We run disinfection rounds in schools and own and repair the machines ourselves.
We want a self-driving indoor robot that sprays disinfectant mist in corridors and halls.

1. Supply: 1,000 a year, at a middling price. Repairs should mean changing a small part, not a large assembly.
2. Liquid: 16 L on board, poured from a can into an opening no higher than 800 mm above the floor.
3. Mist: up to 3 L/h in droplets of 2 to 5 microns, released all round at least 1.2 m above the floor.
4. Size: no more than 600 x 600 mm in plan and 1,500 mm high. It must turn round inside a 700 mm circle and weigh no more than 55 kg empty.
5. Floors: 1 m/s on the level. With a full tank it must manage 8 degree ramps and square 10 mm door sills.
6. Endurance: 3 hours on a charge, with the mist averaging 40% of full output. It charges itself at a dock, or from a plug-in charger.
7. Sight: it must see ahead and to both sides, including objects only 250 mm high.
8. Stopping: an emergency stop halts it from 1 m/s within 0.5 m when full. One person must be able to push a dead machine away.
9. Knocks: 90 N sideways at the top and a 200 N hand leaning on the body, without damage.
10. Leaks: spilled or overflowing disinfectant must not reach the electrics.
11. Upkeep: a caretaker drains it, cleans the filter and mist source, and changes battery and fuses with the robot standing on the floor and its main covers on.

The maker is a service-robot firm with its own assembly and test hall. It can call on sheet-metal, machining, welding, casting, plastics, rubber, plating, painting, printing and electronics suppliers.

# The design

**What a round asks of the machine**

The worst case is a full robot on an 8° ramp. My mass budget is 43 kg empty, but a sum of the parts comes nearer 49 kg, so I work loads at 49 kg empty and 65 kg full. The slope then pulls with 65 × 9.81 × sin 8° = 89 N. The robot is tall and narrow, so tipping matters as much as strength.

**Layout: wheels, electronics, slot, mist, mast**

1. **Drive axle in the middle.** Two driven wheels on the centreline turn the robot on the spot. Its farthest corner is 287 mm out, so it sweeps a 574 mm circle. An axle 150 mm behind the middle would sweep about 860 mm and break the 700 mm limit.

2. **Tank above the mist basin.** Between the wheel carriers there is 216 mm of width. A 16 L tank 392 mm long would have to stand 189 mm high there, displace battery and boards, and need a pump. Above the basin, liquid falls by gravity and the deck is still only 646 mm high for filling. The price is a higher centre of mass.

3. **Mast through the tank.** A 62 mm tunnel with its walls costs about 0.7 L, but gives the mist a straight way up and lets condensate fall back into the basin. Inside, 296 × 384 × 160 mm is 18.2 L; tunnel, corners and draft leave nearly 17 L.

4. **Lidar in an open slot.** On the deck it would look over low objects, and the mast would hide part of its view. I put it in a 34 mm slot, 220 to 254 mm above the floor. Four short posts carry everything above, all in the 90° behind the lidar that its 270° field doesn't use.

**Keeping grip without lifting the casters**

5. **Sprung drive wheels, unsprung swivel casters.** With six wheels fixed to one plate, the drive wheels would hang clear at the foot of a ramp. The geometry asks for 156 × 196 × sin 8° / 352 ≈ 12 mm, so travel is 12 mm each way, with no margin. Each carrier slides on two 16 mm posts in sealed ball bushings.

6. **Spring force.** Four springs give 5.2 N/mm together and are compressed 43 mm, which is 224 N. With about 79 N of wheel weight the tyres bear 303 N. The empty robot weighs 481 N, so 178 N stays on the casters. At a ramp's foot the tyres still bear about 241 N. Up on the slope they bear 303 N again, and need a friction of 89 / 303 = 0.29 before rolling drag.

7. **Hub motors, no gearbox.** The ramp needs 89 / 2 × 0.0825 = 3.7 N m a wheel, before rolling drag; the motor gives 5 rated and 12 peak. A gearbox or belt would add wear parts for torque that isn't needed. At 700°/s the 165 mm tyre runs at 1.0 m/s.

8. **Stopping by shorted windings.** Relays short the motors on a stop or loss of power, so stopping wears no brake. At an estimated 1 N m s/rad a wheel, the drag is 2 / 0.0825² = 294 N s/m, and 65 / 294 = 0.22 m from 1 m/s. Tyre slip makes that about 0.3 m, or 0.4 m on a wet floor. The isolator's PUSH position opens the short, so a dead robot rolls.

**Making fog and keeping it off the electrics**

9. **Piezo discs.** A compressed-air nozzle would need a compressor on a 518 Wh battery. At 1.7 MHz the capillary-wave formula gives droplets near 3 microns. Six discs of 25 W share 3 L/h, 0.5 L/h each.

10. **Feed and overflow.** A float valve holds 32 mm of liquid in the basin, and a solenoid shuts without power. A weir 50 mm above that level protects the fan. What passes it runs down a pipe to the floor.

11. **Two roofs over the boards.** The body plate is a drip tray draining into the same pipe. Below it, the slot liner roofs the electronics bay: sockets stand on closed turrets, the hand hole and the lidar's opening have 8 mm rims. The boards still need a coating, which the model lacks.

**Structure and covers**

12. **Flat plates and turned posts.** A welded frame would need jigs and straightening. Laser-cut plates with tapped holes need neither. The shelf and top frame, next to the liquid, are stainless 304; the base, top and body plates are S235, zinc plated or powder coated.

13. **Mast.** PVC pipe 90 × 3.5 mm stands 49 mm deep in a collar. A 90 N knock at the cap acts 601 mm above the collar: 54 N m over a 19,800 mm³ section is 2.7 MPa, where PVC yields at about 45.

**How the pieces are made at 1,000 a year**

- Outer covers: injection-moulded ABS, with a polycarbonate light band. Walls are mostly about 3 mm, with draft, and window edges open outward for slides.
- Basin, lid, duct and wheel guards: moulded PP. Tank: rotomoulded HDPE, which forms the tunnel in one piece.
- Wheel hubs and covers: A356 castings, turned at bearing seats and joints.
- Carriers: milled 6061. Wheel rims: 6061 tube, turned. Axles: C45, turned, milled and ground.
- Brackets and drip hood: 2 mm sheet, laser-cut and bent.
- Bought: motor kits, tyres, bearings, casters, battery, lidar, camera, computers, drivers, discs, fan, valves and hoses.

**Leads and hoses**

- One power plug and one signal plug join base and body; a third frees the hood. The leads that cross the slot rise behind the lidar's field.
- Motor leads hang in a loop that takes the suspension's travel.
- Hoses fall or run level, so they drain.

**Order of assembly**

1. Build the wheels into their carriers.
2. Fit posts, carriers and springs to the base plate, then guards, boards, skirt and casters.
3. Add the top plate with lidar and switches, then liner and overflow pipe.
4. Add the body plate with light band, mist driver and drip hood.
5. Set the bench-built basin and shelf on its posts, then cocks, tank, top frame and hoses.
6. Lower the hood. Fit filter, basin plug, side door, battery drawer and front panel.
7. Clamp the collar and push in the mast.

**What the caretaker opens**

- Side door, two knurled screws: drain cocks, filter, and a 95 mm plug through which the discs are wiped or changed.
- Front panel, two knurled screws: isolator, main fuses and the battery drawer.

**Check against the brief**

1. Volume: methods suit 1,000 a year; price not costed, so parts and tooling must be priced before release. Discs, fuses and filter change singly. A tyre bonded to the hub would take the hub with it when worn, so each is bonded to a rim of its own, held to the hub by six screws. The skirt has to come off, and the wheel out, before the rim can be changed.
2. Liquid: met, nearly 17 L of room for 16 L, filled at 646 mm of the 800 allowed.
3. Mist: outlets about 1.32 m high against 1.2 m, met. Output and droplet size to be tested.
4. Size: met, 501 × 520 × 1,333 mm of 600 × 600 × 1,500, turning in 574 mm of 700. Mass: an estimated 49 kg is inside 55 but over my own budget; to be weighed.
5. Floors: 1 m/s met on new tyres, with no margin for wear, so the motors must be wound for more than 700°/s. Ramp torque is sufficient, 3.7 of 5 N m; the travel is to be tested, once thinner rebound buffers and shorter bump sleeves give it room for wear and tolerance. The full robot needs an estimated run of 0.3 m/s and friction of 0.6 at a 10 mm sill; to be tested. A wet floor gives less, so casters larger than 63 mm must lower that need.
6. Endurance: 518 / 120 = 4.3 h with a new pack run flat. With 2.6 Ah cells a pack aged to 80% would give only 2.6 h, so the cells are 3.5 Ah ones: 518 × 0.8 / 120 = 3.5 h. Over 3 h that spares 414 / 3 − 120 = 18 W for holding the parking brakes off and carrying ballast. That margin is thin, so three hours on an aged pack are to be tested. Full mist draws 210 W and gives 2.5 h. A full charge at 2 A takes at least 7 h. Dock contacts and socket are both fitted; the dock itself and the plug-in charger must still be designed or bought.
7. Sight: met on a level floor, 270° from the slot, with the middle of the lidar's window about 237 mm above the floor. Only 13 mm is to spare, so a nod of 1° loses a 250 mm object beyond about 0.75 m. Ahead, the camera and sonars look lower; at the sides nothing does, so low sensors must be added there.
8. Stopping: 0.3 to 0.4 m estimated on the level, to be tested; on an 8° ramp it creeps on. Pushing: provided by the isolator; the parking brakes will need their hand release as well.
9. Knocks: the mast is lightly stressed; collar, cemented head, nozzles, body plate and deck are to be tested. A 200 N hand pressing down at the deck's edge doesn't tip it: 200 × 0.134 = 27 N m against 481 × 0.11 = 53. A steady 18 N at the head already lifts one row of the empty robot's casters, and 56 N tips it (481 × 0.147 / 1.272), so a long push will topple it. That misses the 90 N: casters farther out, a shorter mast and low ballast must let it stand a steady 90 N from any side. Their sizes, within the 600 mm square, the 700 mm circle, outlets at 1.2 m and the 6 kg left for ballast and brakes, and the effect on wheel travel, ramps, sills and stopping, have to be worked out.
10. Leaks: paths are provided; to be tested with water. The weak spot is the mist driver, which stands only 10 mm above the drip tray. Bare, it would catch what drips from the basin's rim and the shelf, so a stainless drip hood covers it and its terminals. The hood leaves 46 mm of air over the fins; the cooling under it is to be tested.
11. Upkeep: access is provided for the listed jobs; reaching the farthest discs, 131 mm inside the plug's hole, is to be tried by hand. The fan needs the hood off.

Trade-offs and open points:
- Without power the full robot creeps down an 8° ramp at 89 / 294 = 0.3 m/s, so it must not be parked there. Each drive wheel needs a spring-applied parking brake that closes once the windings have slowed it, with a hand release for pushing. Only 3 mm lies between wheel cover and carrier, so its room has still to be found.
- An emergency stop from full speed makes it nod, by an estimated 3.7° when empty; the steadier stance must reduce that.
- The 12 V converter's diode runs near its limit, an estimated 142 °C of 150 °C at full load in 45 °C air. A diode with less loss, on more copper, must bring it to 125 °C or below, which cuts its rise from 97 to 80 °C. Its type and the area of copper have still to be worked out.
- The wheel encoder's pin connections must be checked against its data sheet before boards are ordered.

**Easily toppled, restless on ramps**

The model that follows lacks the steadier stance, the parking brakes and the cooler diode. All three hold up its release, as do the other changes asked for above.

design.py (build123d, millimetres) builds the pieces and their assembly, and ends with product, the parts list, where each made piece names the folder of its shop programs. Its other words: bodies: what moves as one, the first standing still; joins: how the copies of a body hold; joints: a tree, each at 0 in the pose drawn; after: joints that move first; holds_by: the pair that keeps a setting, or hand, or load; stops: copies that meet at the end of a range; rolls: how it runs on the floor; springs: their two ends; cables: drawn only; order: each copy with the way it comes from, and how far; show: about six seconds of the product at work; along: threaded on before the wire is fixed; in_place: wound, tied or threaded where it sits; carries: the load of its use; yearly: how many are made in a year; spec: the ratings, loads, sizes and flows of such a product; drives: what moves each axis; tools: tool points with their payload. Part 1 of 4:

FILE: design.py
"""Autonomous mist disinfection robot. It drives toward +y; the air grille and the ports are at the rear (-y)."""

import functools
import math

from build123d import *


# ---------------------------------------------------------------- outline and heights
HALF, SIDE_R, CORNER_R = 250, 800, 130  # a square with bowed sides
WALL, SLIP = 3, 0.4  # a moulding's wall, and the play where two large ones nest
ROOT_R, SEAT_R, EDGE_BREAK = 1.5, 1, 0.5  # a moulding's inside corners, those beside a seat or a thick wall, and the chamfer on cut edges that a hand meets
SKIRT_Z, SKIRT_TOP, SKIRT_DRAFT, SKIRT_EDGE = 35, 216, 1, 18
TRIM_H, TRIM_W, TRIM_LEDGE = 4, 7, 16
BAND_Z, SHELL_Z, SHELL_TOP, DECK_TOP = 257, 279, 641, 646
SHELL_WALL, SHELL_DRAFT, SHELL_FLANGE, DECK_INSET = 3.5, 0.8, 31, 6.5
LIP_H, LIP_IN, BAND_FLANGE = 4, 1.7, 33  # the light band's lip inside the shell, and its foot
GRILLE_Z, GRILLE_COLUMNS, GRILLE_ROWS, GRILLE_PITCH, GRILLE_SLOT = 378, 19, 4, (8.5, 22), (3.2, 18)
SONAR_X, SONAR_Z, SONAR_PITCH, SONAR_D, SONAR_HOLE = 78, 140, 26, 16, 16.5
PORT_W, PORT_H, PORT_Z, PORT_Y = 62, 60, 177, 230
BUTTON_AT, SOCKET_AT, ROCKER_AT = (-14, 13), (13, 7), (0, -17)  # in the port pocket
DOCK_W, DOCK_H, DOCK_Z, DOCK_Y = 84, 96, 142, 256
HATCH, HATCH_LAP, HATCH_SCREW_X = (244, 112, 6), (18, 8), 131  # the opening behind the dock panel, for battery, isolator and fuses
INSERT_D, THUMB_L = 6, 12  # knurled M4 screws hold what is opened for service
DOOR_W, DOOR_H, DOOR_R, DOOR_BOSS, DOOR_STANDOFF = 340, 150, 16, 7, 60  # on the left, for cocks, discs and filter
CAMERA_UP, CAMERA_EARS, CONTACTS = 32, 66, [(-19, -14), (19, -14)]
CONTACT_D, CONTACT_H, CONTACT_STUD = 24, 3, 14  # on an M6 stud
CONSOLE_W, CONSOLE_H, CONSOLE_Z, CONSOLE_Y = 200, 200, 505, 270
SCREEN_UP, SCREEN_VIEW, SCREEN_EARS = 36, (154, 86), (177, 80)  # 7 inch panel
SPEAKER_AT, AERIAL_AT, INTERFACE_HOLES = (58, -62), (-60, -62), (110, 70)
CONSOLE_RIB = (-30, 12, 0.6)  # under the screen: its place, height and root radius
PANEL_WALL, PANEL_FLANGE, PANEL_BOSS, PORT_FLANGE = 2.5, 8, 8, 6
PANEL_DEEP = {"skirt": 40, "shell": 50}  # a panel's cup, before it is trimmed to its wall

# ---------------------------------------------------------------- deck, mast and head
LID_W, LID_Y, HINGE_Y, LATCH_Y, LID_GAP = 100, 106, 190, 124, 0.6
HINGE_W, KNUCKLE_D, HINGE_DROP, HINGE_HOLES, TONGUE_Z = 56, 5, 11, (36, 26), -6.4
COLLAR_D, COLLAR_TOP_D, COLLAR_H = 146, 136, 25
MAST_D, MAST_WALL, MAST_TOP = 90, 3.5, 1242  # PVC pipe 90 x 3.5
MAST_LEAD, MAST_LEAD_ANGLE = 3, 20  # the lead-in that passes the O-ring, to ISO 3601-2
SOCKET_D, SOCKET_R, SLEEVE_D, SPIGOT_D, SPIGOT_L, COLLAR_PCD = 90.4, 1.2, 99, 62, 22, 74
SEAL_UP, SEAL_GROOVE = 12, (94.1, 3.15)  # for an O-ring 90 x 2.5
HEAD_D, CUP_H, CAP_H, CAP_TOP, CUP_SPIGOT = 114, 14, 16, 5.8, 25
NOZZLES, NOZZLE_W, NOZZLE_H, NOZZLE_WALL, NOZZLE_L = 4, 34, 15, 1.5, 130
NOZZLE_RISE, NOZZLE_MITRE, NOZZLE_R, NOZZLE_SINK, HEAD_TURN = 26, 60, 29, 3, 10
DIMPLE_FLOOR = 631.5  # deck screws
STOP_AT = (-125, 165)  # the emergency stop, on the deck beyond the mast

# ---------------------------------------------------------------- chassis
BASE_Z, BASE_T, PLATE_T, SHELF_T, FRAME_T, TOP_Z = 85, 5, 3, 4, 5, 214
BASE_CUTS = [(220, -216), (90, -201)]  # width and place of the cut-backs that let sonars and switches pass with the skirt
BASE_TOP, TOP_TOP, BODY_Z = BASE_Z + BASE_T, TOP_Z + PLATE_T, BAND_Z - PLATE_T
M3_CLEAR, M4_CLEAR, M5_CLEAR, M6_CLEAR = 3.6, 4.5, 5.8, 6.6  # ISO 273 holes
POST_D, SLOT_POST_D, BODY_POST_L, POST_THREAD = 16, 20, 175, 16
SHELF_Z = BAND_Z + BODY_POST_L
SHELF_TOP = SHELF_Z + SHELF_T
FRAME_Z = SHELF_TOP + BODY_POST_L
FRAME_TOP = FRAME_Z + FRAME_T
RING_Z = FRAME_TOP + WALL
MAST_Z = RING_Z + PLATE_T
SHELF = (360, 296, 15)  # width, length, corner
CASTER_X, CASTER_Y, CASTER_D, CASTER_TRAIL, CASTER_HOLES = 130, 176, 63, 20, 46  # as far out as they can swing under the skirt
BATTERY, SHEET_T, BEND_R = (84, 200, 70), 2, 2  # 10S4P of 3.5 Ah 18650 cells, lying, with protection board and case
BATTERY_Z, BATTERY_PLUG = BASE_TOP + SHEET_T, (8, 55)  # its socket, on the front end: length and height
STRAP_L, STRAP_FOOT, STRAP_HOLES = 150, 66, (112, 70)
TRAY_END, TRAY_LIP, TRAY_TONGUE, TRAY_RELIEF, TRAY_SCREW = BATTERY[1] / 2 + 0.5, 22, (44, 224), 3, (0, 198)  # a drawer; its tongue's width and reach
PAD, PAD_T, FOAM_GAP = (64, 140, 4), 10, 7  # foam over the battery: width, length, corner
FLOOR_VENT, HAND_HOLE, HAND_HOLE_Y, COAMING = (140, 210, 8), (120, 180, 20), -60, (2.2, 8)  # the bay drains by the first, and is wired through the second
SWITCH_AT, SWITCH_PANEL, SWITCH_HOLES = (-90, 190), (66, 85, 18), [(-22, 11), (22, 11)]  # behind the dock panel: width, drop and flange
ISOLATOR_DROP, ISOLATOR_TURN, FUSE_DROP, FUSE_PITCH, FUSE_L = 38, 90, 73, 21, 46
LIDAR_Y, LIDAR_Z, LIDAR_W, LIDAR_HOLES, BRACKET_HOLES = 165, 168, 60, 40, (92, 30)
SPACER_H, SPACER_STUD, PCB_T = 10, 4, 1.6
POWER_AT, POWER_SIZE = (62, -150), (150, 90)
CONTROL_AT, CONTROL_SIZE = (-80, -148), (110, 80)
BRAKE_AT, BRAKE_SIZE = (-164, 156), (50, 70)
DRIVER_AT, COMPUTER_AT, UNIT_HOLES, UNIT_FLANGE, UNIT_H = (-92, 154), (92, 154), (112, 60), 4, 34
PLUGS, CONSOLE_PLUG = [(110, -150), (-110, -150)], (90, 180)  # power plug and signal plug, the hood's plug
CABLE_GROMMET, HOSE_GROMMET, PROBE_GROMMET, TURRET_GROMMET = (22, 28, 34), (19, 26, 32), (15, 22, 28), (42, 50, 56)  # bore, hole, flange
TURRET_D, TURRET_TOP, TURRET_WALL = 44, BAND_Z + 8, 2.5  # the liner's closed turrets carry the sockets above anything that the body plate catches
SOCKET_GASKET, SOCKET_SQUEEZE, PLUG_H = (20, 26, 1.5), 0.3, 40
HOLDER_AT, HOLDER_Z = (84, 80), 198  # holders of the motor leads
FENCE = [(45, 118), (195, -32), (195, -195)]  # half of the slot's black core, behind the lidar's field

# ---------------------------------------------------------------- drive wheels
TYRE_D, TRACK, BUMP, REBOUND = 165, 380, 12, 12  # the crest and the foot of an 8 degree ramp each take 11.9
AXLE_Z = TYRE_D / 2
HUB_D, HUB_BORE, HUB_FACE, HUB_FLOOR, HUB_PCD = 134, 118, -20, 19, 126  # along the axle from the wheel's middle
RIM_D, RIM_BORE, RIM_T, RIM_SEAT = 142, 117, 3, 24  # the tyre's rim goes round the hub, and its flange is screwed to the hub's outer face
BEAD_Z, BEAD_DEEP = (4, 12), 2  # the groove in the rim that takes the tyre's bead
AXLE_END, AXLE_D, AXLE_FLAT, AXLE_BORE, STATOR_BORE = -88, 16, 6.5, 8.5, 20
LEAD_SLOT, KEY_SEAT, KEY_DEEP = (7, 16, -10), (6, 12, 7), 3.5  # slots by width, length and middle
STATOR_HUB, CLIP_GROOVE = 14, (19, 1.3)  # for a circlip DIN 471 20 x 1.2
STATOR_D, STATOR_SLOTS, MAGNETS, COIL_END = 105, 27, 30, 15
HALL_R, HALL_ARC, HALL_LEAD = (23.5, 52), 130, (29, -32)  # the lead leaves at this radius and angle
HALL_Z, HALL_SCREW = -15.5, (35.5, 56)  # the board lies on two posts of the stator, at this radius and angle each way
ENCODER, ENCODER_SINK = (50, 62, 1.5), 0.5  # the ring lies in a turned recess, 0.75 from its reader
GUIDE_X, GUIDE_Y, GUIDE_D = 128, 50, 16
GUIDE_SEAT, GUIDE_PLAY, GUIDE_SPIGOT, GUIDE_WASHER = 10, 0.04, 2.5, (6.4, 17, 3)  # each end stands in a reamed hole, under a DIN 7349 washer
BUSH_D, BUSH_L, BUSH_PLAY, BUSH_FLOOR, BUSH_CLEAR = 28, 70, 0.04, 3, 17.5  # LM16LUU ball bushings, bonded in the carrier's seats
CARRIER, CARRIER_Z, CARRIER_LEG, CLAMP_HOLES, CLAMP_T = (40, 140, 70), 77, (52, 30), (20, 34), 8
CARRIER_TOP, WING_Z = CARRIER_Z + CARRIER[2], CARRIER_Z + CARRIER_LEG[1]
# The springs give the wheels the grip to push the full robot's casters over a sill, and still leave the empty robot standing on its casters.
SPRING_D, SPRING_WIRE, SPRING_COILS, SPRING_FREE, SPRING_L = 36, 2.5, 7, 110, TOP_Z - CARRIER_TOP
GUARD, GUARD_R, GUARD_WALL, GUARD_X, GUARD_SLOT, GUARD_EAR = (73, 184, 96), 72, 2.2, 192.5, (52, 31), (15.5, 99)  # a well over each tyre
SHUT_OFF = 5  # the lean of the edges of the guard's slot, where the mould's halves meet
BUSH_Z = WING_Z + BUSH_FLOOR

# ---------------------------------------------------------------- mist unit
TANK, TANK_R, TANK_WALL, TANK_DRAFT, TANK_BEAD = (304, 392, 168), 50, 4, 1.5, 80  # holds 16 L
RISER_D, NECK_Y, NECK_D, NECK_H, FILLER_D = 62, 146, 58, 15, 44
OUTLETS, OUTLET_D, OUTLET_COLLAR = [(0, 130), (-125, 130)], 12, (18, 8)  # to the feed valves and to the tank's cock
PROBE_AT, PROBE_L = (-100, -125), 158  # reads the tank's level
SPILL, SPILL_R, SPILL_Y, SPILL_AT = (116, 113), 8, 154, (-40, 204)  # the well round the neck, and its drain
SPILL_WALL, SPILL_GASKET, SPILL_SQUEEZE = 2.5, (-3.5, 6, 6), 1.8  # its rim presses into foam under the deck: from, to, thickness
SPILL_PARTING = 6  # its parting line and gate lie this far under the rim, clear of the foam
BASIN, BASIN_R, BASIN_Z, BASIN_DRAFT, BASIN_FLANGE, FLANGE_T = (230, 200), 25, 285, 1.5, 17, 4.8
BASIN_TOP, DRAIN_L, LID_SPIGOT = SHELF_Z - WALL, 30, 20
LEVEL = BASIN_Z + WALL + 32  # of the liquid over the discs, at which the float shuts the valve
WEIR_Y, WEIR_Z, SLOSH_RIB = -72, LEVEL + 50, (130, 42)  # the weir keeps the liquid from the fan; the rib's length and height
DRAIN_AT, DRAIN_D, OVERFLOW, OVERFLOW_Z = (-88, -80), 9, (20, 1.5), (30, BODY_Z - 0.5)  # all that passes the weir or drips on the body plate falls through a PVC pipe to the floor
DRAIN_SEAT, DRAIN_GASKET = (39, BODY_Z - 6), (19.5, 36, 8)  # on the liner, diameter and top: it presses a foam ring under the body plate's drain
SIDE_TAILS = [(-113, 20, BASIN_Z + 6), (-114, -82, BASIN_Z + 40)]  # on the basin: its drain, and the filler well's way in behind the weir
MANHOLE_D, MANHOLE_AT = 95, (-121, 6, 371)  # a hand reaches the discs here, above the liquid
HOSE, HOSE_R, TAIL_D, TAIL_BORE, TAIL_L = (8, 12), 22, 8.8, 5.2, 18  # the hoses, their bends, and the tails that they go on
COCK_X, COCK_PITCH, COCK_L, COCK_AXIS, COCK_HOLES = -188, 65, 36, 14, 22  # of basin and tank, behind the door
COCKS, COCK_Z = [(COCK_X, SIDE_TAILS[0][1] + k * COCK_PITCH) for k in (0, 1)], SIDE_TAILS[0][2] - COCK_AXIS
COCK_BRACKET, COCK_FEET = (86, COCK_Z - BAND_Z - SHEET_T, 62, 34), (108, 20)
FAN_Y, FAN_W, FAN_T, FAN_HOLES, FAN_BORE = -111, 80, 25, 71.5, 76  # standard 80 mm fan
DUCT_L, DUCT_MOUTH, BAFFLE_Y, BAFFLE_H, RIB_Y, RIB_H = 98, (166, 98), -48, 84, 62, 40
FILTER, FILTER_X, FILTER_Z, FILTER_GRIP, FILTER_WINDOW, FILTER_FLOOR, FILTER_PLAY = (113, 83, 9.6), 1.5, 14.2, (26, 90), 91, 1.5, 0.2  # its frame slides through the duct, from the door
ELEMENT_X, ELEMENT_Y, ELEMENT_PITCH, ELEMENT_H = -30, 12, 40, 9  # six piezo discs
ELEMENT_NECK, DISC_D, DISC_Z, DISC_RING = 25, 20, (0.5, 2.5), (16, 22, 4)  # each lies under a ring that is screwed in from the wet side
FEED_X, FEED_Z, FEED_HOLE, FEED_SHANK = 80, LEVEL + 31, 12.3, 16  # the float valve, in the basin's front wall
FEED_WASHER, FEED_SQUEEZE, UNION_Z = (7, 11, 2), 0.4, (8, 22.5)  # a union nut draws the solenoid's flange onto a washer on the shank's end
FLOAT_PIVOT, FLOAT_SWING, ORIFICE = (0, -8, -25), 10, 4  # a lever of 7 to 1
PLUNGER_AT, PLUNGER_LIFT, FEED_INLET = (0, 6, 36), 3, (12, 10, 36)  # of the solenoid that shuts the tank off without power
RISER_GASKET, GASKET_HALF = (61, 102, 10), 2.8  # closed-cell foam, squeezed by 30%
WELL_D, WELL_DEEP = 105, 3  # in the basin's lid, for the lower riser gasket
GASKET_T, REBATE = 3, 2  # the basin's
LEVEL_AT, MIST_AT, MIST_HOLES, MIST_FLANGE = (75, -48), (172, 0), (50, 134), 3
DRIP_HOOD, DRIP_LEG, DRIP_LIP, DRIP_FEET = (152, 112, 96, 92), 40, 9, (176, 24)  # over the mist driver: its hat section, the legs' width, the lip beside them and the screws' pitch
UNIT_FIN, MIST_FIN = 8, 30  # the height of the cooling fins; the mist driver stands in the still air under the hood


def four(x, y):
    return [(x, y), (-x, y), (-x, -y), (x, -y)]


def corners(pitch, at=(0, 0)):
    return [(at[0] + x, at[1] + y) for x, y in four(pitch[0] / 2, pitch[1] / 2)]


def ring_of(count, pcd, start=0):
    return [(pcd / 2 * math.cos(a), pcd / 2 * math.sin(a)) for a in (math.radians(start + 360 * k / count) for k in range(count))]


def board_holes(size, at=(0, 0)):
    return corners((size[0] - 10, size[1] - 10), at)


CASTERS, GUIDES = four(CASTER_X, CASTER_Y), four(GUIDE_X, GUIDE_Y)
FRAME_POSTS, BASIN_POSTS, TANK_POSTS = four(185, 112), four(165, 133), four(165, 115)
SLOT_POSTS = [(75, 60), (-75, 60), (-140, -105), (140, -105)]
SKIRT_BOSSES = [*four(85, 45), (58, 165), (-58, 165), (0, -170)]
LINER_SCREWS = [(28, 95), (-28, 95), (-55, -172), (55, -172)]
BAND_SCREWS = [*four(212, 130), *four(130, 212)]
LINER_GATE, GATE_RELIEF = (0, HAND_HOLE_Y + HAND_HOLE[1] / 2 + 15), 14  # the stub of the liner's sprue lies in a hole of the top plate
DECK_SCREWS = [*four(220, 105), *four(105, 220)]
BASIN_SCREWS = [*four(127, 55), *four(64, 112)]
CASTER_SCREWS = [p for at in CASTERS for p in corners((CASTER_HOLES, CASTER_HOLES), at)]
SPACERS = board_holes(POWER_SIZE, POWER_AT) + board_holes(CONTROL_SIZE, CONTROL_AT) + board_holes(BRAKE_SIZE, BRAKE_AT)
UNIT_SCREWS = corners(UNIT_HOLES[::-1], DRIVER_AT) + corners(UNIT_HOLES[::-1], COMPUTER_AT)
GUARD_SCREWS, SWITCH_SCREWS = four(GUARD_X + GUARD_EAR[0], GUARD_EAR[1]), [(SWITCH_AT[0] + x, SWITCH_AT[1] + y) for x, y in SWITCH_HOLES]
COCK_MID = (COCK_X, COCKS[0][1] + COCK_PITCH / 2)
COCK_SCREWS, FOOT_SCREWS = corners((COCK_HOLES, COCK_PITCH), COCK_MID), corners(COCK_FEET[::-1], COCK_MID)
DRIP_SCREWS = corners(DRIP_FEET[::-1], MIST_AT)
DOOR_POSTS, DOOR_SCREW_Z = BASIN_POSTS[1:3], BAND_Z + BODY_POST_L / 2
DOOR_SEAT = DOOR_POSTS[0][0] - POST_D / 2 - DOOR_STANDOFF
ELEMENTS = [(ELEMENT_X + i * ELEMENT_PITCH, ELEMENT_Y + j * ELEMENT_PITCH / 2) for j in (-1, 1) for i in (-1, 0, 1)]
ELEMENT_SCREWS = [(ELEMENT_X + i * ELEMENT_PITCH / 2, ELEMENT_Y + j * ELEMENT_PITCH) for j in (-1, 0, 1) for i in (-3, -1, 1, 3)]

# Tapped holes of each plate, by thread
BASE_TAPS = {5: CASTER_SCREWS + SKIRT_BOSSES, 4: [TRAY_SCREW] + corners(STRAP_HOLES) + UNIT_SCREWS + GUARD_SCREWS, 3: SPACERS}
TOP_TAPS = {3: LINER_SCREWS + corners(BRACKET_HOLES, (0, LIDAR_Y)) + SWITCH_SCREWS}
BODY_TAPS = {3: BAND_SCREWS + corners(MIST_HOLES, MIST_AT) + FOOT_SCREWS + DRIP_SCREWS}
SHELF_TAPS = {4: BASIN_SCREWS}
FRAME_TAPS = {4: ring_of(4, COLLAR_PCD, 45)}

# Sockets on the boards of the base, from each board's middle
POWER_SOCKETS = {"battery": (-52, 33), "drive": (56, 33), "mist": (62, 8), "dock": (-64, 6), "charger": (-64, -14), "switch": (-46, -35), "computer": (62, -14), "body": (52, -37), "controller": (-4, -37),
                 "stop": (35, -37), "brake": (20, -37)}
CONTROL_SOCKETS = {"power": (29, -33), "body": (-22, -33), "button": (6, -33), "driver": (-14, 33), "computer": (8, 33), "imu": (31, 33),
                   "sonar 1": (48, -12), "sonar 2": (-48, -12), "sonar 3": (-48, 12), "sonar 4": (48, 12)}
BRAKE_SOCKETS = {"right motor": (7.5, -28), "left motor": (-7.5, -28), "right driver": (7.5, 28), "left driver": (-7.5, 28), "coil": (-19.5, -12), "right short": (19.5, 2), "left short": (-19.5, 2)}


# ================================================================ features that many pieces share
ADD, CUT, KEEP = Mode.ADD, Mode.SUBTRACT, Mode.INTERSECT
STANDING = (Align.CENTER, Align.CENTER, Align.MIN)
FLIP = Rot(180, 0, 0)


def lean(height, degrees):
    return height * math.tan(math.radians(degrees))


def disc(d, z0, z1, mode=ADD):
    with Locations((0, 0, z0)):
        Cylinder(d / 2, z1 - z0, align=STANDING, mode=mode)


def cone(d0, d1, z0, z1, mode=ADD):
    with Locations((0, 0, z0)):
        Cone(d0 / 2, d1 / 2, z1 - z0, align=STANDING, mode=mode)


def brick(width, length, z0, z1, mode=ADD):
    with Locations((0, 0, z0)):
        Box(width, length, z1 - z0, align=STANDING, mode=mode)


def holes(sizes):
    """Cuts {diameter: places} from the open sketch."""
    for d, places in sizes.items():
        with Locations(*places):
            Circle(d / 2, mode=CUT)


def section(*points):
    """A half section of (radius, z) points, to revolve about z; a third number rounds that corner."""
    with BuildSketch(Plane.XZ) as sketch:
        Polygon(*[point[:2] for point in points], align=None)
        for r, z, radius in (point for point in points if len(point) == 3):
            fillet(sketch.vertices().sort_by_distance((r, z, 0))[0], radius)
    return sketch.sketch


def ring(inner, outer, height):
    with BuildPart() as part:
        disc(outer, 0, height)
        disc(inner, 0, height, CUT)
    return part.part


def rounded(width, length, radius):
    with BuildSketch() as sketch:
        RectangleRounded(width, length, radius)
    return sketch.sketch


@functools.cache
def plan(inset=0.0):
    """The body's outline from above, drawn in by inset: four side arcs and four corner arcs."""
    back = SIDE_R - HALF
    corner = (math.sqrt(2 * (SIDE_R - CORNER_R) ** 2 - back**2) - back) / 2
    turn = math.degrees(math.atan2(corner, corner + back))
    with BuildSketch() as sketch:
        with BuildLine():
            for a in range(0, 360, 90):
                CenterArc(Vector(-back, 0).rotate(Axis.Z, a), SIDE_R - inset, a - turn, 2 * turn)
                CenterArc(Vector(corner, corner).rotate(Axis.Z, a), CORNER_R - inset, a + turn, 90 - 2 * turn)
        make_face()
    return sketch.sketch


def slab(outline, start, end, draft=0, edge=0):
    """An outline extruded up or down from start, narrowing by draft, with its far edge rounded."""
    with BuildPart() as body:
        extrude(outline, abs(end - start), dir=(0, 0, 1), taper=draft)
        if edge:
            fillet(body.edges().group_by(Axis.Z)[-1], edge)
    return Pos(0, 0, start) * (body.part if end > start else FLIP * body.part)


def edges_at(shape, *heights):
    """The level edges at these heights."""
    return [edge for edge in shape.edges() if any(all(abs((edge @ t).Z - z) < 0.001 for t in (0, 0.3, 1)) for z in heights)]


def circles(shape, d, z):
    return [edge for edge in edges_at(shape, z) if edge.geom_type == GeomType.CIRCLE and abs(2 * edge.radius - d) < 0.01]


def roots(shape):
    """The edges round whatever stands on a face."""
    return [edge for face in shape.faces() for wire in face.inner_wires() for edge in wire.edges()]


def face_plane(y, z):
    """The plane of a panel on the front (y > 0) or the rear: z points out of the robot, y up."""
    out = math.copysign(1, y)
    return Plane((0, y, z), x_dir=(-out, 0, 0), z_dir=(0, out, 0))


def left_plane(x, y, z):
    """The same on the left side."""
    return Plane((x, y, z), x_dir=(0, -1, 0), z_dir=(-1, 0, 0))


PORT, DOCK, CONSOLE, DOOR = face_plane(-PORT_Y, PORT_Z), face_plane(DOCK_Y, DOCK_Z), face_plane(CONSOLE_Y, CONSOLE_Z), left_plane(-HALF, 0, SHELL_Z)


def on_skirt(end, x, z):
    """A level place on the skirt's rear (end 0) or front (180), square to its bowed wall."""
    bow, radius = math.degrees(math.asin(x / SIDE_R)), SIDE_R - lean(SKIRT_TOP - z, SKIRT_DRAFT)
    return Rot(0, 0, end) * Pos(0, SIDE_R - HALF, 0) * Rot(0, 0, bow) * face_plane(-radius, z).location


# Each pair of transducers: rear right and left in the skirt, front left and right in the dock panel, which lies on it
SONARS = [on_skirt(end, side * SONAR_X, SONAR_Z) * Pos(0, 0, proud) for end, proud in ((0, 0), (180, WALL)) for side in (1, -1)]
HATCH_SCREWS = [on_skirt(180, side * HATCH_SCREW_X, DOCK_Z) * Rot(SKIRT_DRAFT, 0, 0) for side in (1, -1)]


def transducers(sonars):
    return [place * Pos(x, 0) for place in sonars for x in (-SONAR_PITCH / 2, SONAR_PITCH / 2)]


# Drilled after moulding, by diameter
SKIRT_DRILLS = {SONAR_HOLE: transducers(SONARS[:2]), INSERT_D: HATCH_SCREWS}
DOCK_DRILLS = {SONAR_HOLE: transducers(SONARS[2:]), M4_CLEAR: [place * Pos(0, 0, WALL) for place in HATCH_SCREWS]}


def drill_wall(drills, origin):
    """Cuts {diameter: places on the robot} through a wall of the piece that stands at origin."""
    for d, places in drills.items():
        with Locations(*[origin.inverse() * place for place in places]):
            disc(d, -WALL - 2, 2, CUT)


# ================================================================ covers
@functools.cache
def skirt_body(inset=0.0, above=0):
    """The skirt's outer body, or the room at inset inside it; z = 0 is its underside."""
    return slab(plan(inset - lean(above, SKIRT_DRAFT)), SKIRT_TOP - SKIRT_Z + above, inset, SKIRT_DRAFT, SKIRT_EDGE - inset)


def window(width, height, radius, plane, wall_z):
    """A cutter for a window in a wall that crosses a panel's plane at wall_z; it widens outward for the slide."""
    return plane * slab(rounded(width + 0.5, height + 0.5, radius), wall_z + 10, wall_z - 18, 1)


def skirt_windows():
    down = Pos(0, 0, -SKIRT_Z)
    return [down * window(PORT_W, PORT_H, 6, PORT, HALF - PORT_Y), down * window(*HATCH, DOCK, HALF - DOCK_Y)]


def make_skirt(drilled=True):
    top = BASE_Z - SKIRT_Z
    with BuildPart() as skirt:
        add(skirt_body())
        add(skirt_body(WALL, 1), mode=CUT)
        with Locations(*SKIRT_BOSSES):  # hollow feet under the base plate
            cone(22, 18, WALL, top)
            cone(16.4, 12.6, 0, top - 4, CUT)
            cone(M5_CLEAR + 0.2, M5_CLEAR, top - 4, top, CUT)
        for d, z, radius in ((22, WALL, ROOT_R), (16.4, 0, ROOT_R + WALL), (12.6, top - 4, SEAT_R)):
            fillet(circles(skirt, d, z), radius)
        with Locations(*CASTERS):
            cone(107.4, 107, 0, 10, CUT)
        with Locations((TRACK / 2 - 1, 0), (1 - TRACK / 2, 0)):
            add(slab(rounded(66, 164, 12), -1, WALL + 1, 1), mode=CUT)
        with Locations(DRAIN_AT):
            cone(24.2, 24, 0, WALL + 1, CUT)
        add(slab(rounded(*FLOOR_VENT), WALL + 1, -1, 1), mode=CUT)
        add(skirt_windows(), mode=CUT)
        if drilled:
            drill_wall(SKIRT_DRILLS, Pos(0, 0, SKIRT_Z))
    return skirt.part


def make_skirt_trim():
    """The grey rim of the base; z = 0 is the skirt's top edge."""
    with BuildPart() as trim:
        add(slab(plan(), 0, TRIM_H, 2, 2.5))
        add(slab(plan(WALL + SLIP), 0, TOP_Z - SKIRT_TOP, 2))
        add(slab(plan(TRIM_W), TRIM_H + 1, TOP_TOP - SKIRT_TOP, 2), mode=CUT)  # rebate for the liner
        add(slab(plan(TRIM_LEDGE), TRIM_H, -TRIM_H, 2), mode=CUT)
    return trim.part


def fence(inset=0.0):
    with BuildSketch() as sketch:
        Polygon(*reversed(FENCE), *[(-x, y) for x, y in FENCE], align=None)
        fillet(sketch.vertices().group_by(Axis.Y)[0], 110)
        fillet([v for v in sketch.vertices() if v.Y > FENCE[1][1] - 1], 40)
        if inset:
            offset(amount=-inset)
    return sketch.sketch


def turret_room(d, height):
    return slab(Face(Wire.make_circle(d / 2 - TURRET_WALL)), 0, height - TURRET_WALL, 1, SEAT_R)


def turret(d, top, bore):
    """A hollow post on the liner, up to the height top above the floor, with a hole in its roof."""
    height = top - TOP_TOP
    narrow = d - 2 * lean(height, 1)
    cone(d, narrow, 0, height)
    add(turret_room(d, height), mode=CUT)
    disc(bore, 0, height, CUT)


def make_slot_liner():
    """The black floor of the lidar slot, with a wall that hides the posts and cables. It is the roof of the bay: each way through it stands on a turret or behind a coaming."""
    height, (thick, high) = BODY_Z - TOP_TOP - 0.5, COAMING
    floor = slab(plan(TRIM_W + SLIP), 0, WALL, 2)
    with BuildPart() as wall:
        add(slab(fence(), WALL, height, 1))
        add(Rot(0, 0, 180) * slab(fence(2.2), height, WALL, 1), mode=CUT)
    with BuildPart() as liner:
        add([floor, wall.part])
        for y, (width, length, corner) in ((HAND_HOLE_Y, HAND_HOLE), (LIDAR_Y, (LIDAR_W + 3.4, LIDAR_W + 3.4, 6))):
            with Locations((0, y)):
                add(slab(rounded(width + 2 * thick, length + 2 * thick, corner + thick), WALL, WALL + high, 1))
                add(slab(rounded(width, length, corner), WALL + high, 0, 1), mode=CUT)
        with Locations(*PLUGS):
            turret(TURRET_D, TURRET_TOP, 20.3)
        with Locations(DRAIN_AT):
            turret(*DRAIN_SEAT, OVERFLOW[0] + 0.1)
        rim = Wire(edges_at(floor, WALL))
        fillet([edge for edge in edges_at(liner, WALL) if rim.distance_to(edge @ 0.5) > 1], ROOT_R)
        with BuildSketch():
            with Locations(*SLOT_POSTS):
                Circle(SLOT_POST_D / 2 + 0.5)
            with Locations(*FRAME_POSTS):
                Circle(6)
            with Locations(*GUIDES):
                Circle(GUIDE_WASHER[1] / 2 + 1)
            with Locations(*TOP_TAPS[3]):
                Circle(1.9)
        extrude(amount=WALL + ROOT_R, mode=CUT)
        add(wall.part)  # it bridges the holes beside it
    return liner.part


def make_light_band():
    """A trough of opal plastic: the LED strip on its inner wall shines through the outer one."""
    height = SHELL_Z - BAND_Z
    with BuildPart() as band:
        add(slab(plan(-lean(height, SHELL_DRAFT)), 0, height, SHELL_DRAFT))
        add(slab(plan(LIP_IN), height, height + LIP_H, 1))
        add(slab(plan(WALL), height + LIP_H, WALL, 0.8, ROOT_R), mode=CUT)
        add(slab(plan(13), WALL, 17, 1))
        add(slab(plan(15.3), 17, WALL, 1), mode=CUT)
        fillet([edge for edge in edges_at(band, WALL) if plan(2 * WALL).face().is_inside(edge @ 0.5 - Vector(0, 0, WALL))], SEAT_R)
        add(slab(plan(BAND_FLANGE), WALL, 0, 1), mode=CUT)
        with Locations((COCK_X - TAIL_L, COCK_MID[1])):  # room for the cocks' bracket to slide onto the drain hose
            add(slab(rounded(COCK_BRACKET[3] + 2, 2 * COCK_BRACKET[2] + 4, 2), WALL, 0, 1), mode=CUT)
        with Locations(*BAND_SCREWS):
            disc(3.9, 0, WALL, CUT)
    return band.part


@functools.cache
def shell_body(inset=0.0, below=0):
    """The upper shell's outer body, or the room at inset inside it; z = 0 is its lower edge."""
    return slab(plan(inset - lean(below, SHELL_DRAFT)), -below, SHELL_TOP - SHELL_Z - inset, SHELL_DRAFT, SEAT_R if inset else 2)


def shell_windows():
    down = Pos(0, 0, -SHELL_Z)
    slot = slab(rounded(GRILLE_SLOT[0] + 0.2, GRILLE_SLOT[1] + 0.2, GRILLE_SLOT[0] / 2 - 0.2), 1, -12, 1)
    grille = [down * face_plane(-HALF, GRILLE_Z).location * place * slot for place in GridLocations(*GRILLE_PITCH, GRILLE_COLUMNS, GRILLE_ROWS).local_locations]
    doorway = DOOR * slab(rounded(DOOR_W + 1.2, 2 * DOOR_H + 1.2, DOOR_R + 0.6), 2, -40, 0.5)
    return [*grille, down * window(CONSOLE_W + 0.5 + 2 * SEAT_R, CONSOLE_H + 0.5 + 2 * SEAT_R, 16 + SEAT_R, CONSOLE, HALF - CONSOLE_Y - 5), down * doorway]


@functools.cache
def shell_wall():
    """The hollow shell, with the rebate that stands on the light band."""
    with BuildPart() as wall:
        add(shell_body())
        add(shell_body(SHELL_WALL, 1), mode=CUT)
        add(slab(plan(LIP_IN - SLIP), 0, LIP_H + 0.3, 1), mode=CUT)
    return wall.part


def make_service_door():
    """Lies flush in the shell's left side, on two standoffs; z = 0 touches its lower edge."""
    seat = -HALF - DOOR_SEAT
    with BuildPart() as door:
        add(DOOR.location.inverse() * Pos(0, 0, SHELL_Z) * shell_wall())
        add(slab(rounded(DOOR_W, 2 * DOOR_H, DOOR_R), -40, 1, 0.5), mode=KEEP)
        with Locations(*[(y, DOOR_SCREW_Z - SHELL_Z) for _, y in DOOR_POSTS]):
            cone(9.8, 10, seat, seat + DOOR_BOSS / 2)
            cone(10, 9.8, seat + DOOR_BOSS / 2, seat + DOOR_BOSS)
            disc(M4_CLEAR, seat, seat + DOOR_BOSS, CUT)
    return door.part


def make_upper_shell():
    height, floor = SHELL_TOP - SHELL_Z, DIMPLE_FLOOR - SHELL_Z
    with BuildPart() as shell:
        add(shell_wall())
        with Locations(*DECK_SCREWS):  # cups for the deck's bosses
            cone(13, 15, floor - 2.5, height - SHELL_WALL)
            cone(8, 10.4, floor, height, CUT)
            disc(4, floor - 2.5, floor, CUT)
        fillet(circles(shell, 15, height - SHELL_WALL), SEAT_R)
        add(slab(plan(SHELL_FLANGE), height - SHELL_WALL - SEAT_R, height, 2), mode=CUT)
        add(shell_windows(), mode=CUT)
    return shell.part


def lid_outline(grow=0.0):
    with BuildSketch() as sketch:
        Rectangle(LID_W + 2 * grow, HINGE_Y - LID_Y + 2 * grow)
        fillet(sketch.vertices().group_by(Axis.Y)[0], 14 + grow)
        fillet(sketch.vertices().group_by(Axis.Y)[-1], 3)
    return Pos(0, (LID_Y + HINGE_Y) / 2) * sketch.sketch


def screw_boss(d, pilot, depth, root):
    """A boss that hangs from z = root, with a blind pilot hole for a tapping screw."""
    cone(d - lean(depth, 2), d, root - depth, root)
    cone(pilot, pilot - 0.2, root - depth, root + 0.8, CUT)


def make_deck():
    """z = 0 is the deck's top face."""
    rim = SHELL_TOP - DECK_TOP
    with BuildPart() as deck:
        add(slab(plan(DECK_INSET), rim, 0, 2, 2.5))
        add(slab(plan(DECK_INSET + 2.8), rim, -WALL, 2), mode=CUT)
        cone(SLEEVE_D + 5, SLEEVE_D + 7, FRAME_TOP - DECK_TOP, -WALL)  # stands on the top frame
        with PolarLocations(0, 4, 45):  # ribs
            with Locations((145, 0)):
                add(slab(rounded(190, 2, 0.6), -WALL, -WALL - 9, 1))
        with PolarLocations(0, 3, 180, 270):
            with Locations((128, 0)):
                add(slab(rounded(156, 2, 0.6), -WALL, -WALL - 9, 1))
        cone(SLEEVE_D + 0.6, SLEEVE_D + 1.8, FRAME_TOP - DECK_TOP, 0, CUT)
        with Locations(*DECK_SCREWS):
            screw_boss(7.8, 2.8, DECK_TOP - WALL - DIMPLE_FLOOR, -WALL)
        with Locations(*corners(HINGE_HOLES, (0, HINGE_Y))[:2]):
            screw_boss(6.5, 2.3, HINGE_DROP - WALL, -WALL)
        extrude(Pos(0, 0, -WALL) * lid_outline(3), WALL, dir=(0, 0, -1))  # ledge under the lid
        extrude(lid_outline(LID_GAP), WALL, dir=(0, 0, -1), mode=CUT)
        extrude(Pos(0, 0, -WALL) * lid_outline(-4), WALL, dir=(0, 0, -1), mode=CUT)
        with Locations((0, HINGE_Y - 2)):
            brick(HINGE_W + 1, KNUCKLE_D + 6, -2 * WALL, 0, CUT)
        with Locations(STOP_AT):  # IEC 60947-5-1 hole
            disc(22.3, -WALL, 0, CUT)
    return deck.part


def make_filler_lid():
    with BuildPart() as lid:
        extrude(lid_outline(), WALL, dir=(0, 0, -1))
        with Locations((0, HINGE_Y)):
            brick(HINGE_W + 1, KNUCKLE_D + 1, -WALL, 0, CUT)
        with Locations((0, HINGE_Y)):
            brick(LID_W, 2 * LID_GAP, -WALL, 0, CUT)
        with Locations(*corners(HINGE_HOLES, (0, HINGE_Y))[2:]):
            screw_boss(6.5, 2.3, HINGE_DROP - WALL, -WALL)
        with Locations((0, LATCH_Y)):
            disc(16.3, -WALL, 0, CUT)
    return lid.part


def make_collar(bored=True):
    """The mast's foot and socket; z = 0 is the deck's top face."""
    floor, bore, spigot = FRAME_TOP - DECK_TOP, SOCKET_D / 2, SPIGOT_D / 2
    with BuildPart() as collar:
        cone(COLLAR_D, COLLAR_TOP_D, 0, COLLAR_H)
        fillet(collar.edges().group_by(Axis.Z)[-1], 7)
        with BuildPart(mode=CUT) as hollow:
            cone(COLLAR_D - 2 * WALL, COLLAR_TOP_D - 2 * WALL + 1.2, 0, COLLAR_H - WALL)
            fillet(hollow.edges().group_by(Axis.Z)[-1], 4)
        cone(SLEEVE_D - 2.4, SLEEVE_D - 0.8, floor, COLLAR_H - WALL)
        cone(SPIGOT_D - 1, SPIGOT_D, floor - SPIGOT_L, floor)
        revolve(section((0, floor - SPIGOT_L), (spigot - 2.8, floor - SPIGOT_L), (spigot - 2.4, floor + WALL), (bore - 1, floor + WALL, SOCKET_R), (bore - 0.45, COLLAR_H), (0, COLLAR_H)), Axis.Z, mode=CUT)
        fillet(circles(collar, SLEEVE_D - 0.8, COLLAR_H - WALL) + circles(collar, SPIGOT_D, floor), SEAT_R)
        with Locations(*FRAME_TAPS[4]):
            disc(M4_CLEAR, floor, floor + WALL, CUT)
        if bored:
            revolve(section((0, floor + WALL), (bore, floor + WALL, SOCKET_R), (bore, COLLAR_H), (0, COLLAR_H)), Axis.Z, mode=CUT)
            cone(SOCKET_D, SOCKET_D + 2, COLLAR_H - 1, COLLAR_H, CUT)
            disc(SEAL_GROOVE[0], SEAL_UP - SEAL_GROOVE[1] / 2, SEAL_UP + SEAL_GROOVE[1] / 2, CUT)
    return collar.part


def make_collar_ring():
    """Clamps the collar's floor to the top frame; the mast stands on it."""
    with BuildPart() as plate:
        with BuildSketch():
            Circle(SOCKET_D / 2 - SOCKET_R - 0.2)
            holes({SPIGOT_D - 4: [(0, 0)], M4_CLEAR: FRAME_TAPS[4]})
        extrude(amount=PLATE_T)
    return plate.part


def make_mast():
    with BuildPart() as mast:
        disc(MAST_D, MAST_LEAD, MAST_TOP - MAST_Z)
        cone(MAST_D - 2 * MAST_LEAD * math.tan(math.radians(MAST_LEAD_ANGLE)), MAST_D, 0, MAST_LEAD)
        disc(MAST_D - 2 * MAST_WALL, 0, MAST_TOP - MAST_Z, CUT)
    return mast.part


def make_head_cup():
    """The flared lower half of the head, on a spigot in the mast; z = 0 is the mast's end."""
    r, pipe = HEAD_D / 2, MAST_D / 2 - MAST_WALL - 0.05
    with BuildPart() as cup:
        revolve(section((pipe - 2.5, -CUP_SPIGOT), (pipe - 0.25, -CUP_SPIGOT), (pipe, 0), (MAST_D / 2 + 1, 0), (r, CUP_H - 1), (r, CUP_H), (r - 2.7, CUP_H),
                        (r - 2.8, CUP_H + 3), (r - 4.3, CUP_H + 3), (r - 4.5, CUP_H - 1), (MAST_D / 2 - 1, 3), (pipe - 2.2, 2)), Axis.Z)
    return cup.part


def nozzle_places():
    """Each nozzle's root in the cap; its z runs along the nozzle, its x across it."""
    return [Rot(0, 0, 360 * k / NOZZLES) * Pos(0, -NOZZLE_R, CAP_H - NOZZLE_SINK) * Rot(90 - NOZZLE_RISE, 0, 0) for k in range(NOZZLES)]


def oval(grow=0.0):
    return rounded(NOZZLE_W + 2 * grow, NOZZLE_H + 2 * grow, NOZZLE_H / 2 - 0.5 + grow)


def mitred(grow, length):
    """A nozzle's body, cut off at the slant on which it stands in the cap."""
    with BuildPart() as body:
        add(slab(oval(grow), -20, length))
        split(bisect_by=Plane.XY.rotated((-NOZZLE_MITRE, 0, 0)))
    return body.part


def nozzle_saddle():
    """The room for the first nozzle's end, open upward."""
    root = nozzle_places()[0]
    end = root * mitred(0.05, 30)
    flanks = root * Plane.XZ.location * Pos(0, 15) * Face.make_rect(NOZZLE_W + 0.1, 30)
    with BuildPart() as saddle:
        add(end)
        for face in (end.faces().filter_by(GeomType.PLANE).sort_by(Axis.Z)[0], flanks):
            extrude(face, 2 * NOZZLE_SINK, dir=(0, 0, 1))
    return saddle.part


def make_head_cap():
    under, saddle = CAP_H - CAP_TOP, nozzle_saddle()
    with BuildPart() as cap:
        cone(HEAD_D, HEAD_D - 0.6, 0, CAP_H)
        fillet(cap.edges().group_by(Axis.Z)[-1], 1.5)
        cone(HEAD_D - 5.3, HEAD_D - 6, 0, under, CUT)
        fillet(circles(cap, HEAD_D - 6, under), ROOT_R)
        with PolarLocations(0, NOZZLES):
            add(saddle, mode=CUT)
        with PolarLocations(NOZZLE_R, NOZZLES):  # mist ports under the nozzles
            add(slab(rounded(2 * NOZZLE_H - 7, NOZZLE_W - 5, 10), under - 1, CAP_H - NOZZLE_SINK + 1, 1), mode=CUT)
    return cap.part


def make_nozzle():
    with BuildPart() as nozzle:
        add(mitred(0, NOZZLE_L))
        add(slab(oval(-NOZZLE_WALL), -20, NOZZLE_L), mode=CUT)
    return nozzle.part


def make_latch_tongue():
    """Turns under the deck's ledge."""
    with BuildPart() as tongue:
        with BuildSketch():
            with Locations((0, -5)):
                RectangleRounded(13, 2 * (LATCH_Y - LID_Y) - 10, 3)
            Rectangle(6.2, 6.2, mode=CUT)
        extrude(amount=SHEET_T)
    return tongue.part


def host_room(host, plane, inset):
    """The room inside the skirt or the shell, as a panel on that plane sees it."""
    room = Pos(0, 0, SKIRT_Z) * skirt_body(WALL + inset) if host == "skirt" else Pos(0, 0, SHELL_Z) * shell_body(SHELL_WALL + inset)
    return plane.location.inverse() * room


def panel(width, height, radius, plane, host):
    """A cup that stands out through a window, with a flange that follows the wall behind it; z = 0 is its face."""
    back = -PANEL_DEEP[host]
    with BuildPart() as flange:
        add(slab(rounded(width + 2 * PANEL_FLANGE, height + 2 * PANEL_FLANGE, radius + PANEL_FLANGE), back, 0))
        add(host_room(host, plane, 0), mode=KEEP)
    with BuildPart() as cup:
        add(slab(rounded(width + 0.6, height + 0.6, radius), back, 0, 1, 4))
        add(flange.part)
        fillet(roots(cup), SEAT_R)
        add(slab(rounded(width + 0.6 - 2 * PANEL_WALL, height + 0.6 - 2 * PANEL_WALL, radius - PANEL_WALL), back, -PANEL_WALL, 1, 1.5), mode=CUT)
        add(host_room(host, plane, PANEL_WALL), mode=CUT)
    return cup.part


def make_console():
    y, height, root = CONSOLE_RIB
    with BuildPart() as rib:
        add(slab(rounded(CONSOLE_W - 2, 1.6, 0.5), 0, -height, 0.5))
        brick(CONSOLE_W, height, 0, PANEL_WALL)
        fillet(roots(rib), root)
        brick(CONSOLE_W - 4, height, -height, 0, KEEP)  # it ends inside the side walls
    with BuildPart() as console:
        add(panel(CONSOLE_W, CONSOLE_H, 16, CONSOLE, "shell"))
        with Locations((0, SCREEN_UP)):
            add(slab(rounded(SCREEN_VIEW[0] + 2, SCREEN_VIEW[1] + 2, 2), 0, -PANEL_WALL, 15), mode=CUT)
        with Locations(*corners(SCREEN_EARS, (0, SCREEN_UP))):
            screw_boss(6.5, 2.3, PANEL_BOSS, -PANEL_WALL)
        with Locations((0, y, -PANEL_WALL)):
            add(rib.part)
        with Locations(*[(SPEAKER_AT[0] + x, SPEAKER_AT[1] + y) for x, y in [(0, 0), *ring_of(6, 13), *ring_of(12, 26)]]):
            disc(3, -PANEL_WALL, 0, CUT)
    return console.part


def make_dock_panel(drilled=True):
    """The bay's hatch: it laps over the skirt, with a lip in the opening and a flat pad for camera and contacts; z = 0 is the pad's face."""
    (width, height, corner), back = HATCH, -PANEL_DEEP["skirt"]
    with BuildPart() as lip:
        add(slab(rounded(width - 0.4, height - 0.4, corner), 0, back, 0.5))
        add(slab(rounded(width - 3.6, height - 3.6, corner - 1.6), back, 0, 0.5), mode=CUT)
        add(host_room("skirt", DOCK, -1.5 * WALL), mode=KEEP)
        add(host_room("skirt", DOCK, 2), mode=CUT)
    with BuildPart() as dock:
        add(slab(rounded(width + 2 * HATCH_LAP[0], height + 2 * HATCH_LAP[1], 14), back, 0, 1))
        add(host_room("skirt", DOCK, -2 * WALL), mode=KEEP)
        add(slab(rounded(DOCK_W, DOCK_H, 12), -10, 0, 1, 2))
        add(slab(rounded(DOCK_W - 2 * PANEL_WALL, DOCK_H - 2 * PANEL_WALL, 12 - PANEL_WALL), -10, -PANEL_WALL, 1), mode=CUT)
        add(host_room("skirt", DOCK, -WALL), mode=CUT)
        add(lip.part)
        if drilled:
            drill_wall(DOCK_DRILLS, DOCK.location)
        with Locations((0, CAMERA_UP)):
            add(slab(rounded(52, 14, 5), 0, -PANEL_WALL, 20), mode=CUT)
        with Locations(*[(x, CAMERA_UP) for x in (-CAMERA_EARS / 2, CAMERA_EARS / 2)]):
            screw_boss(6.5, 2.3, PANEL_BOSS, -PANEL_WALL)
        with Locations(*CONTACTS):
            disc(6.4, -PANEL_WALL, 0, CUT)
    return dock.part

def make_port_pocket():
    """The recess for switch, start button and charging socket; z = 0 is its floor."""
    depth = HALF - PORT_Y
    with BuildPart() as pocket:
        add(slab(rounded(PORT_W + 2 * PORT_FLANGE, PORT_H + 2 * PORT_FLANGE, 6 + PORT_FLANGE), 0, depth))
        add(host_room("skirt", PORT, PANEL_WALL), mode=CUT)
        add(slab(rounded(PORT_W + 2 * PANEL_WALL, PORT_H + 2 * PANEL_WALL, 6 + PANEL_WALL), depth, -2, 2, 3))
        add(host_room("skirt", PORT, 0), mode=KEEP)
        add(slab(rounded(PORT_W, PORT_H, 6), depth, 0, 2, 1), mode=CUT)
        with Locations(BUTTON_AT, SOCKET_AT):
            disc(16.3, -2, 0, CUT)
        with Locations(ROCKER_AT):  # 19 x 13 rocker cut-out
            brick(19.2, 12.9, -2, 0, CUT)
    return pocket.part


# ================================================================ chassis
def make_base_plate():
    with BuildPart() as plate:
        with BuildSketch():
            add(plan(TRIM_LEDGE + 2))
            for width, y in BASE_CUTS:
                with Locations((0, y - 40)):
                    RectangleRounded(width, 80, 8, mode=CUT)
            with Locations((HALF, 0), (-HALF, 0)):  # notches for wheels, carriers and motor leads
                RectangleRounded(202, TYRE_D + 12, 8, mode=CUT)
                RectangleRounded(2 * (HALF - 72), CARRIER_LEG[0] + 6, 8, mode=CUT)
            RectangleRounded(BATTERY[0] - 18, BATTERY[1] - 18, 8, mode=CUT)
            holes({M6_CLEAR: FRAME_POSTS, GUIDE_SEAT: GUIDES, OVERFLOW[0] + 2: [DRAIN_AT]})
            holes(BASE_TAPS)
        extrude(amount=BASE_T)
    return plate.part


def make_top_plate():
    with BuildPart() as plate:
        with BuildSketch():
            add(plan(TRIM_LEDGE + 2))
            with Locations((0, LIDAR_Y)):
                RectangleRounded(LIDAR_W + 4, LIDAR_W + 4, 6, mode=CUT)
            with Locations((0, HAND_HOLE_Y)):
                RectangleRounded(*HAND_HOLE, mode=CUT)
            holes({M6_CLEAR: FRAME_POSTS + SLOT_POSTS, GUIDE_SEAT: GUIDES, CABLE_GROMMET[1]: PLUGS, HOSE_GROMMET[1]: [DRAIN_AT], GATE_RELIEF: [LINER_GATE]})
            holes(TOP_TAPS)
        extrude(amount=PLATE_T)
    return plate.part


def make_body_plate(chamfered=True):
    """Rimmed by the light band, it is the drip tray too: it drains into the overflow pipe."""
    with BuildPart() as plate:
        with BuildSketch():
            add(plan(4))
            holes({M6_CLEAR: SLOT_POSTS + BASIN_POSTS, TURRET_GROMMET[1]: PLUGS, OVERFLOW[0] - 2 * OVERFLOW[1]: [DRAIN_AT]})
            holes(BODY_TAPS)
        extrude(amount=PLATE_T)
        if chamfered:  # a hand in the lidar slot meets the lower edge
            chamfer(plate.faces().sort_by(Axis.Z)[0].outer_wire().edges(), EDGE_BREAK)
    return plate.part


def make_shelf():
    """Carries the tank; the basin hangs under it."""
    with BuildPart() as plate:
        with BuildSketch():
            RectangleRounded(*SHELF)
            holes({M6_CLEAR: BASIN_POSTS + TANK_POSTS, WELL_D + 1: [(0, 0)], OUTLET_COLLAR[0] + 4: OUTLETS})
            holes(SHELF_TAPS)
        extrude(amount=SHELF_T)
    return plate.part


def make_top_frame():
    """A cross that holds the tank down and carries the mast."""
    x, y = TANK_POSTS[0]
    with BuildPart() as plate:
        with BuildSketch():
            Circle(72)
            for side in (1, -1):
                SlotCenterToCenter(2 * math.hypot(x, y), 50, rotation=side * math.degrees(math.atan2(y, x)))
            holes({M6_CLEAR: TANK_POSTS, SPIGOT_D + 2 * SEAT_R + 0.2: [(0, 0)]})
            holes(FRAME_TAPS)
        extrude(amount=FRAME_T)
    return plate.part


def hat(inside, height, foot, length):
    """A bent hat section along y: feet on z = 0 out to x = foot, the crown's underside at height."""
    half, t = inside / 2, SHEET_T
    with BuildPart() as bracket:
        with BuildSketch(Plane.XZ) as profile:
            side = [(half, height), (half, 0), (foot, 0), (foot, t), (half + t, t), (half + t, height + t)]
            Polygon(*side, *[(-x, z) for x, z in reversed(side)], align=None)
            for radius, places in ((BEND_R, (side[0], side[4])), (BEND_R + t, (side[1], side[5]))):
                fillet([v for v in profile.vertices() if any(math.dist((abs(v.X), v.Y), p) < 0.01 for p in places)], radius)
        extrude(amount=length / 2, both=True)
    return bracket.part


STRAP = (BATTERY[0] + 1, BATTERY_Z + BATTERY[2] + FOAM_GAP - BASE_TOP, STRAP_FOOT, STRAP_L)
BRACKET = (LIDAR_W + 4, TOP_Z - LIDAR_Z, 54, LIDAR_W)
STRAP_TOP = BATTERY_Z + BATTERY[2] + FOAM_GAP + SHEET_T


def angle(start, corner, height, width):
    """A bent strip: it lies on z = 0 from y = start, and stands up to height with its inner face at y = corner."""
    t, out = SHEET_T, corner + math.copysign(SHEET_T, corner - start)
    with BuildPart() as strip:
        with BuildSketch(Plane.YZ) as profile:
            Polygon((start, 0), (out, 0), (out, height), (corner, height), (corner, t), (start, t), align=None)
            fillet(profile.vertices().sort_by_distance((corner, t, 0))[0], BEND_R)
            fillet(profile.vertices().sort_by_distance((out, 0, 0))[0], BEND_R + t)
        extrude(amount=width / 2, both=True)
    return strip.part


TRAY_TAB, TRAY_ROOT = (BATTERY[0] - TRAY_TONGUE[0]) / 2 - TRAY_RELIEF, TRAY_END - BEND_R - TRAY_RELIEF


def make_battery_tray():
    """Slides under the strap. The battery lies between its rear lip and two tabs; the tongue ends in a grip, and takes the screw."""
    tongue, reach = TRAY_TONGUE
    with BuildPart() as tray:
        add(angle(TRAY_ROOT, -TRAY_END, TRAY_LIP, BATTERY[0]))
        with GridLocations(BATTERY[0] - TRAY_TAB, 0, 2, 1):
            add(angle(TRAY_ROOT, TRAY_END, TRAY_LIP, TRAY_TAB))
        add(angle(TRAY_ROOT, reach, TRAY_LIP, tongue))
        with Locations(TRAY_SCREW):
            disc(M4_CLEAR, 0, SHEET_T, CUT)
    return tray.part


FUSES_X = (FUSE_PITCH, 0, -FUSE_PITCH)  # main, mist, drive


def switch_cutouts():
    """As the bracket hangs, with its flange's face at y = 0. The isolator's hole is IEC 60947-5-1's, with the keyway."""
    with BuildSketch() as sketch:
        with Locations((0, -ISOLATOR_DROP)):
            Circle(22.3 / 2)
            with Locations((0, 11)):
                Rectangle(3.2, 3.9)
        with Locations(*[(x, -FUSE_DROP) for x in FUSES_X]):
            Circle(12.3 / 2)
    return sketch.sketch


def make_switch_bracket():
    """Hangs under the top plate by its flange, which is z = 0; isolator and fuses face -y."""
    width, drop, flange = SWITCH_PANEL
    with BuildPart() as bracket:
        add(angle(-flange, 0, drop, width))
        extrude(Plane((0, 0, 0), x_dir=(1, 0, 0), z_dir=(0, 1, 0)) * switch_cutouts(), SHEET_T, dir=(0, 1, 0), mode=CUT)
        with Locations(*[(x, -y) for x, y in SWITCH_HOLES]):
            disc(M3_CLEAR, 0, SHEET_T, CUT)
    return bracket.part


def make_cock_bracket():
    with BuildPart() as bracket:
        add(hat(*COCK_BRACKET))
        with Locations(*corners(COCK_FEET)):
            disc(M3_CLEAR, 0, SHEET_T, CUT)
        with Locations(*corners((COCK_PITCH, COCK_HOLES))):
            disc(M3_CLEAR, COCK_BRACKET[1], COCK_BRACKET[1] + SHEET_T, CUT)
    return bracket.part


def make_drip_hood():
    """A roof over the mist driver, on two narrow legs; the leads pass beside them."""
    _, height, foot, length = DRIP_HOOD
    with BuildPart() as hood:
        add(hat(*DRIP_HOOD))
        with GridLocations(0, DRIP_LEG + length, 1, 2):
            brick(2 * foot + 2, length, -1, height - DRIP_LIP, CUT)
        with Locations(*corners(DRIP_FEET)):
            disc(M3_CLEAR, 0, SHEET_T, CUT)
    return hood.part


def make_battery_strap():
    with BuildPart() as strap:
        add(hat(*STRAP))
        with Locations(*corners(STRAP_HOLES)):
            disc(M4_CLEAR, 0, SHEET_T, CUT)
    return strap.part


def make_lidar_bracket():
    with BuildPart() as bracket:
        add(hat(*BRACKET))
        with Locations(*corners(BRACKET_HOLES)):
            disc(M3_CLEAR, 0, SHEET_T, CUT)
        with Locations(*corners((LIDAR_HOLES, LIDAR_HOLES))):
            disc(M3_CLEAR, BRACKET[1], BRACKET[1] + SHEET_T, CUT)
    return bracket.part


def make_battery_pad():
    with BuildPart() as pad:
        extrude(rounded(*PAD), PAD_T)
    return pad.part


def post(d, length):
    """A round post, tapped M6 at both ends."""
    with BuildPart() as bar:
        disc(d, 0, length)
        chamfer(bar.edges().filter_by(GeomType.CIRCLE), 0.5)
        if length < 3 * POST_THREAD:
            disc(6, 0, length, CUT)
        else:
            with Locations(Location(), Pos(0, 0, length) * FLIP):
                blind_m6()
    return bar.part


def blind_m6():
    disc(6, 0, POST_THREAD, CUT)
    disc(5, POST_THREAD, POST_THREAD + 3, CUT)


GUIDE_L = TOP_Z - BASE_TOP + 2 * GUIDE_SPIGOT


def make_guide_post():
    """Hard-chromed shafting, with a spigot at each end; z = 0 is the lower one's tip."""
    with BuildPart() as bar:
        disc(GUIDE_SEAT - GUIDE_PLAY, 0, GUIDE_L)
        chamfer(bar.edges().filter_by(GeomType.CIRCLE), 0.5)
        disc(GUIDE_D, GUIDE_SPIGOT, GUIDE_L - GUIDE_SPIGOT)
        chamfer([edge for edge in bar.edges().filter_by(GeomType.CIRCLE) if edge.radius > GUIDE_D / 2 - 0.1], 0.5)
        with Locations(Location(), Pos(0, 0, GUIDE_L) * FLIP):
            blind_m6()
    return bar.part


def make_frame_post():
    return post(POST_D, TOP_Z - BASE_TOP)


def make_slot_post():
    return post(SLOT_POST_D, BODY_Z - TOP_TOP)


def make_body_post():
    """A pin in its M4 cross hole holds it while its screws are tightened; on the left, the door's standoff goes there."""
    with BuildPart() as bar:
        add(post(POST_D, BODY_POST_L))
        with Locations(Pos(0, 0, BODY_POST_L / 2) * Rot(0, 90, 0)):
            disc(4, -POST_D, POST_D, CUT)
    return bar.part
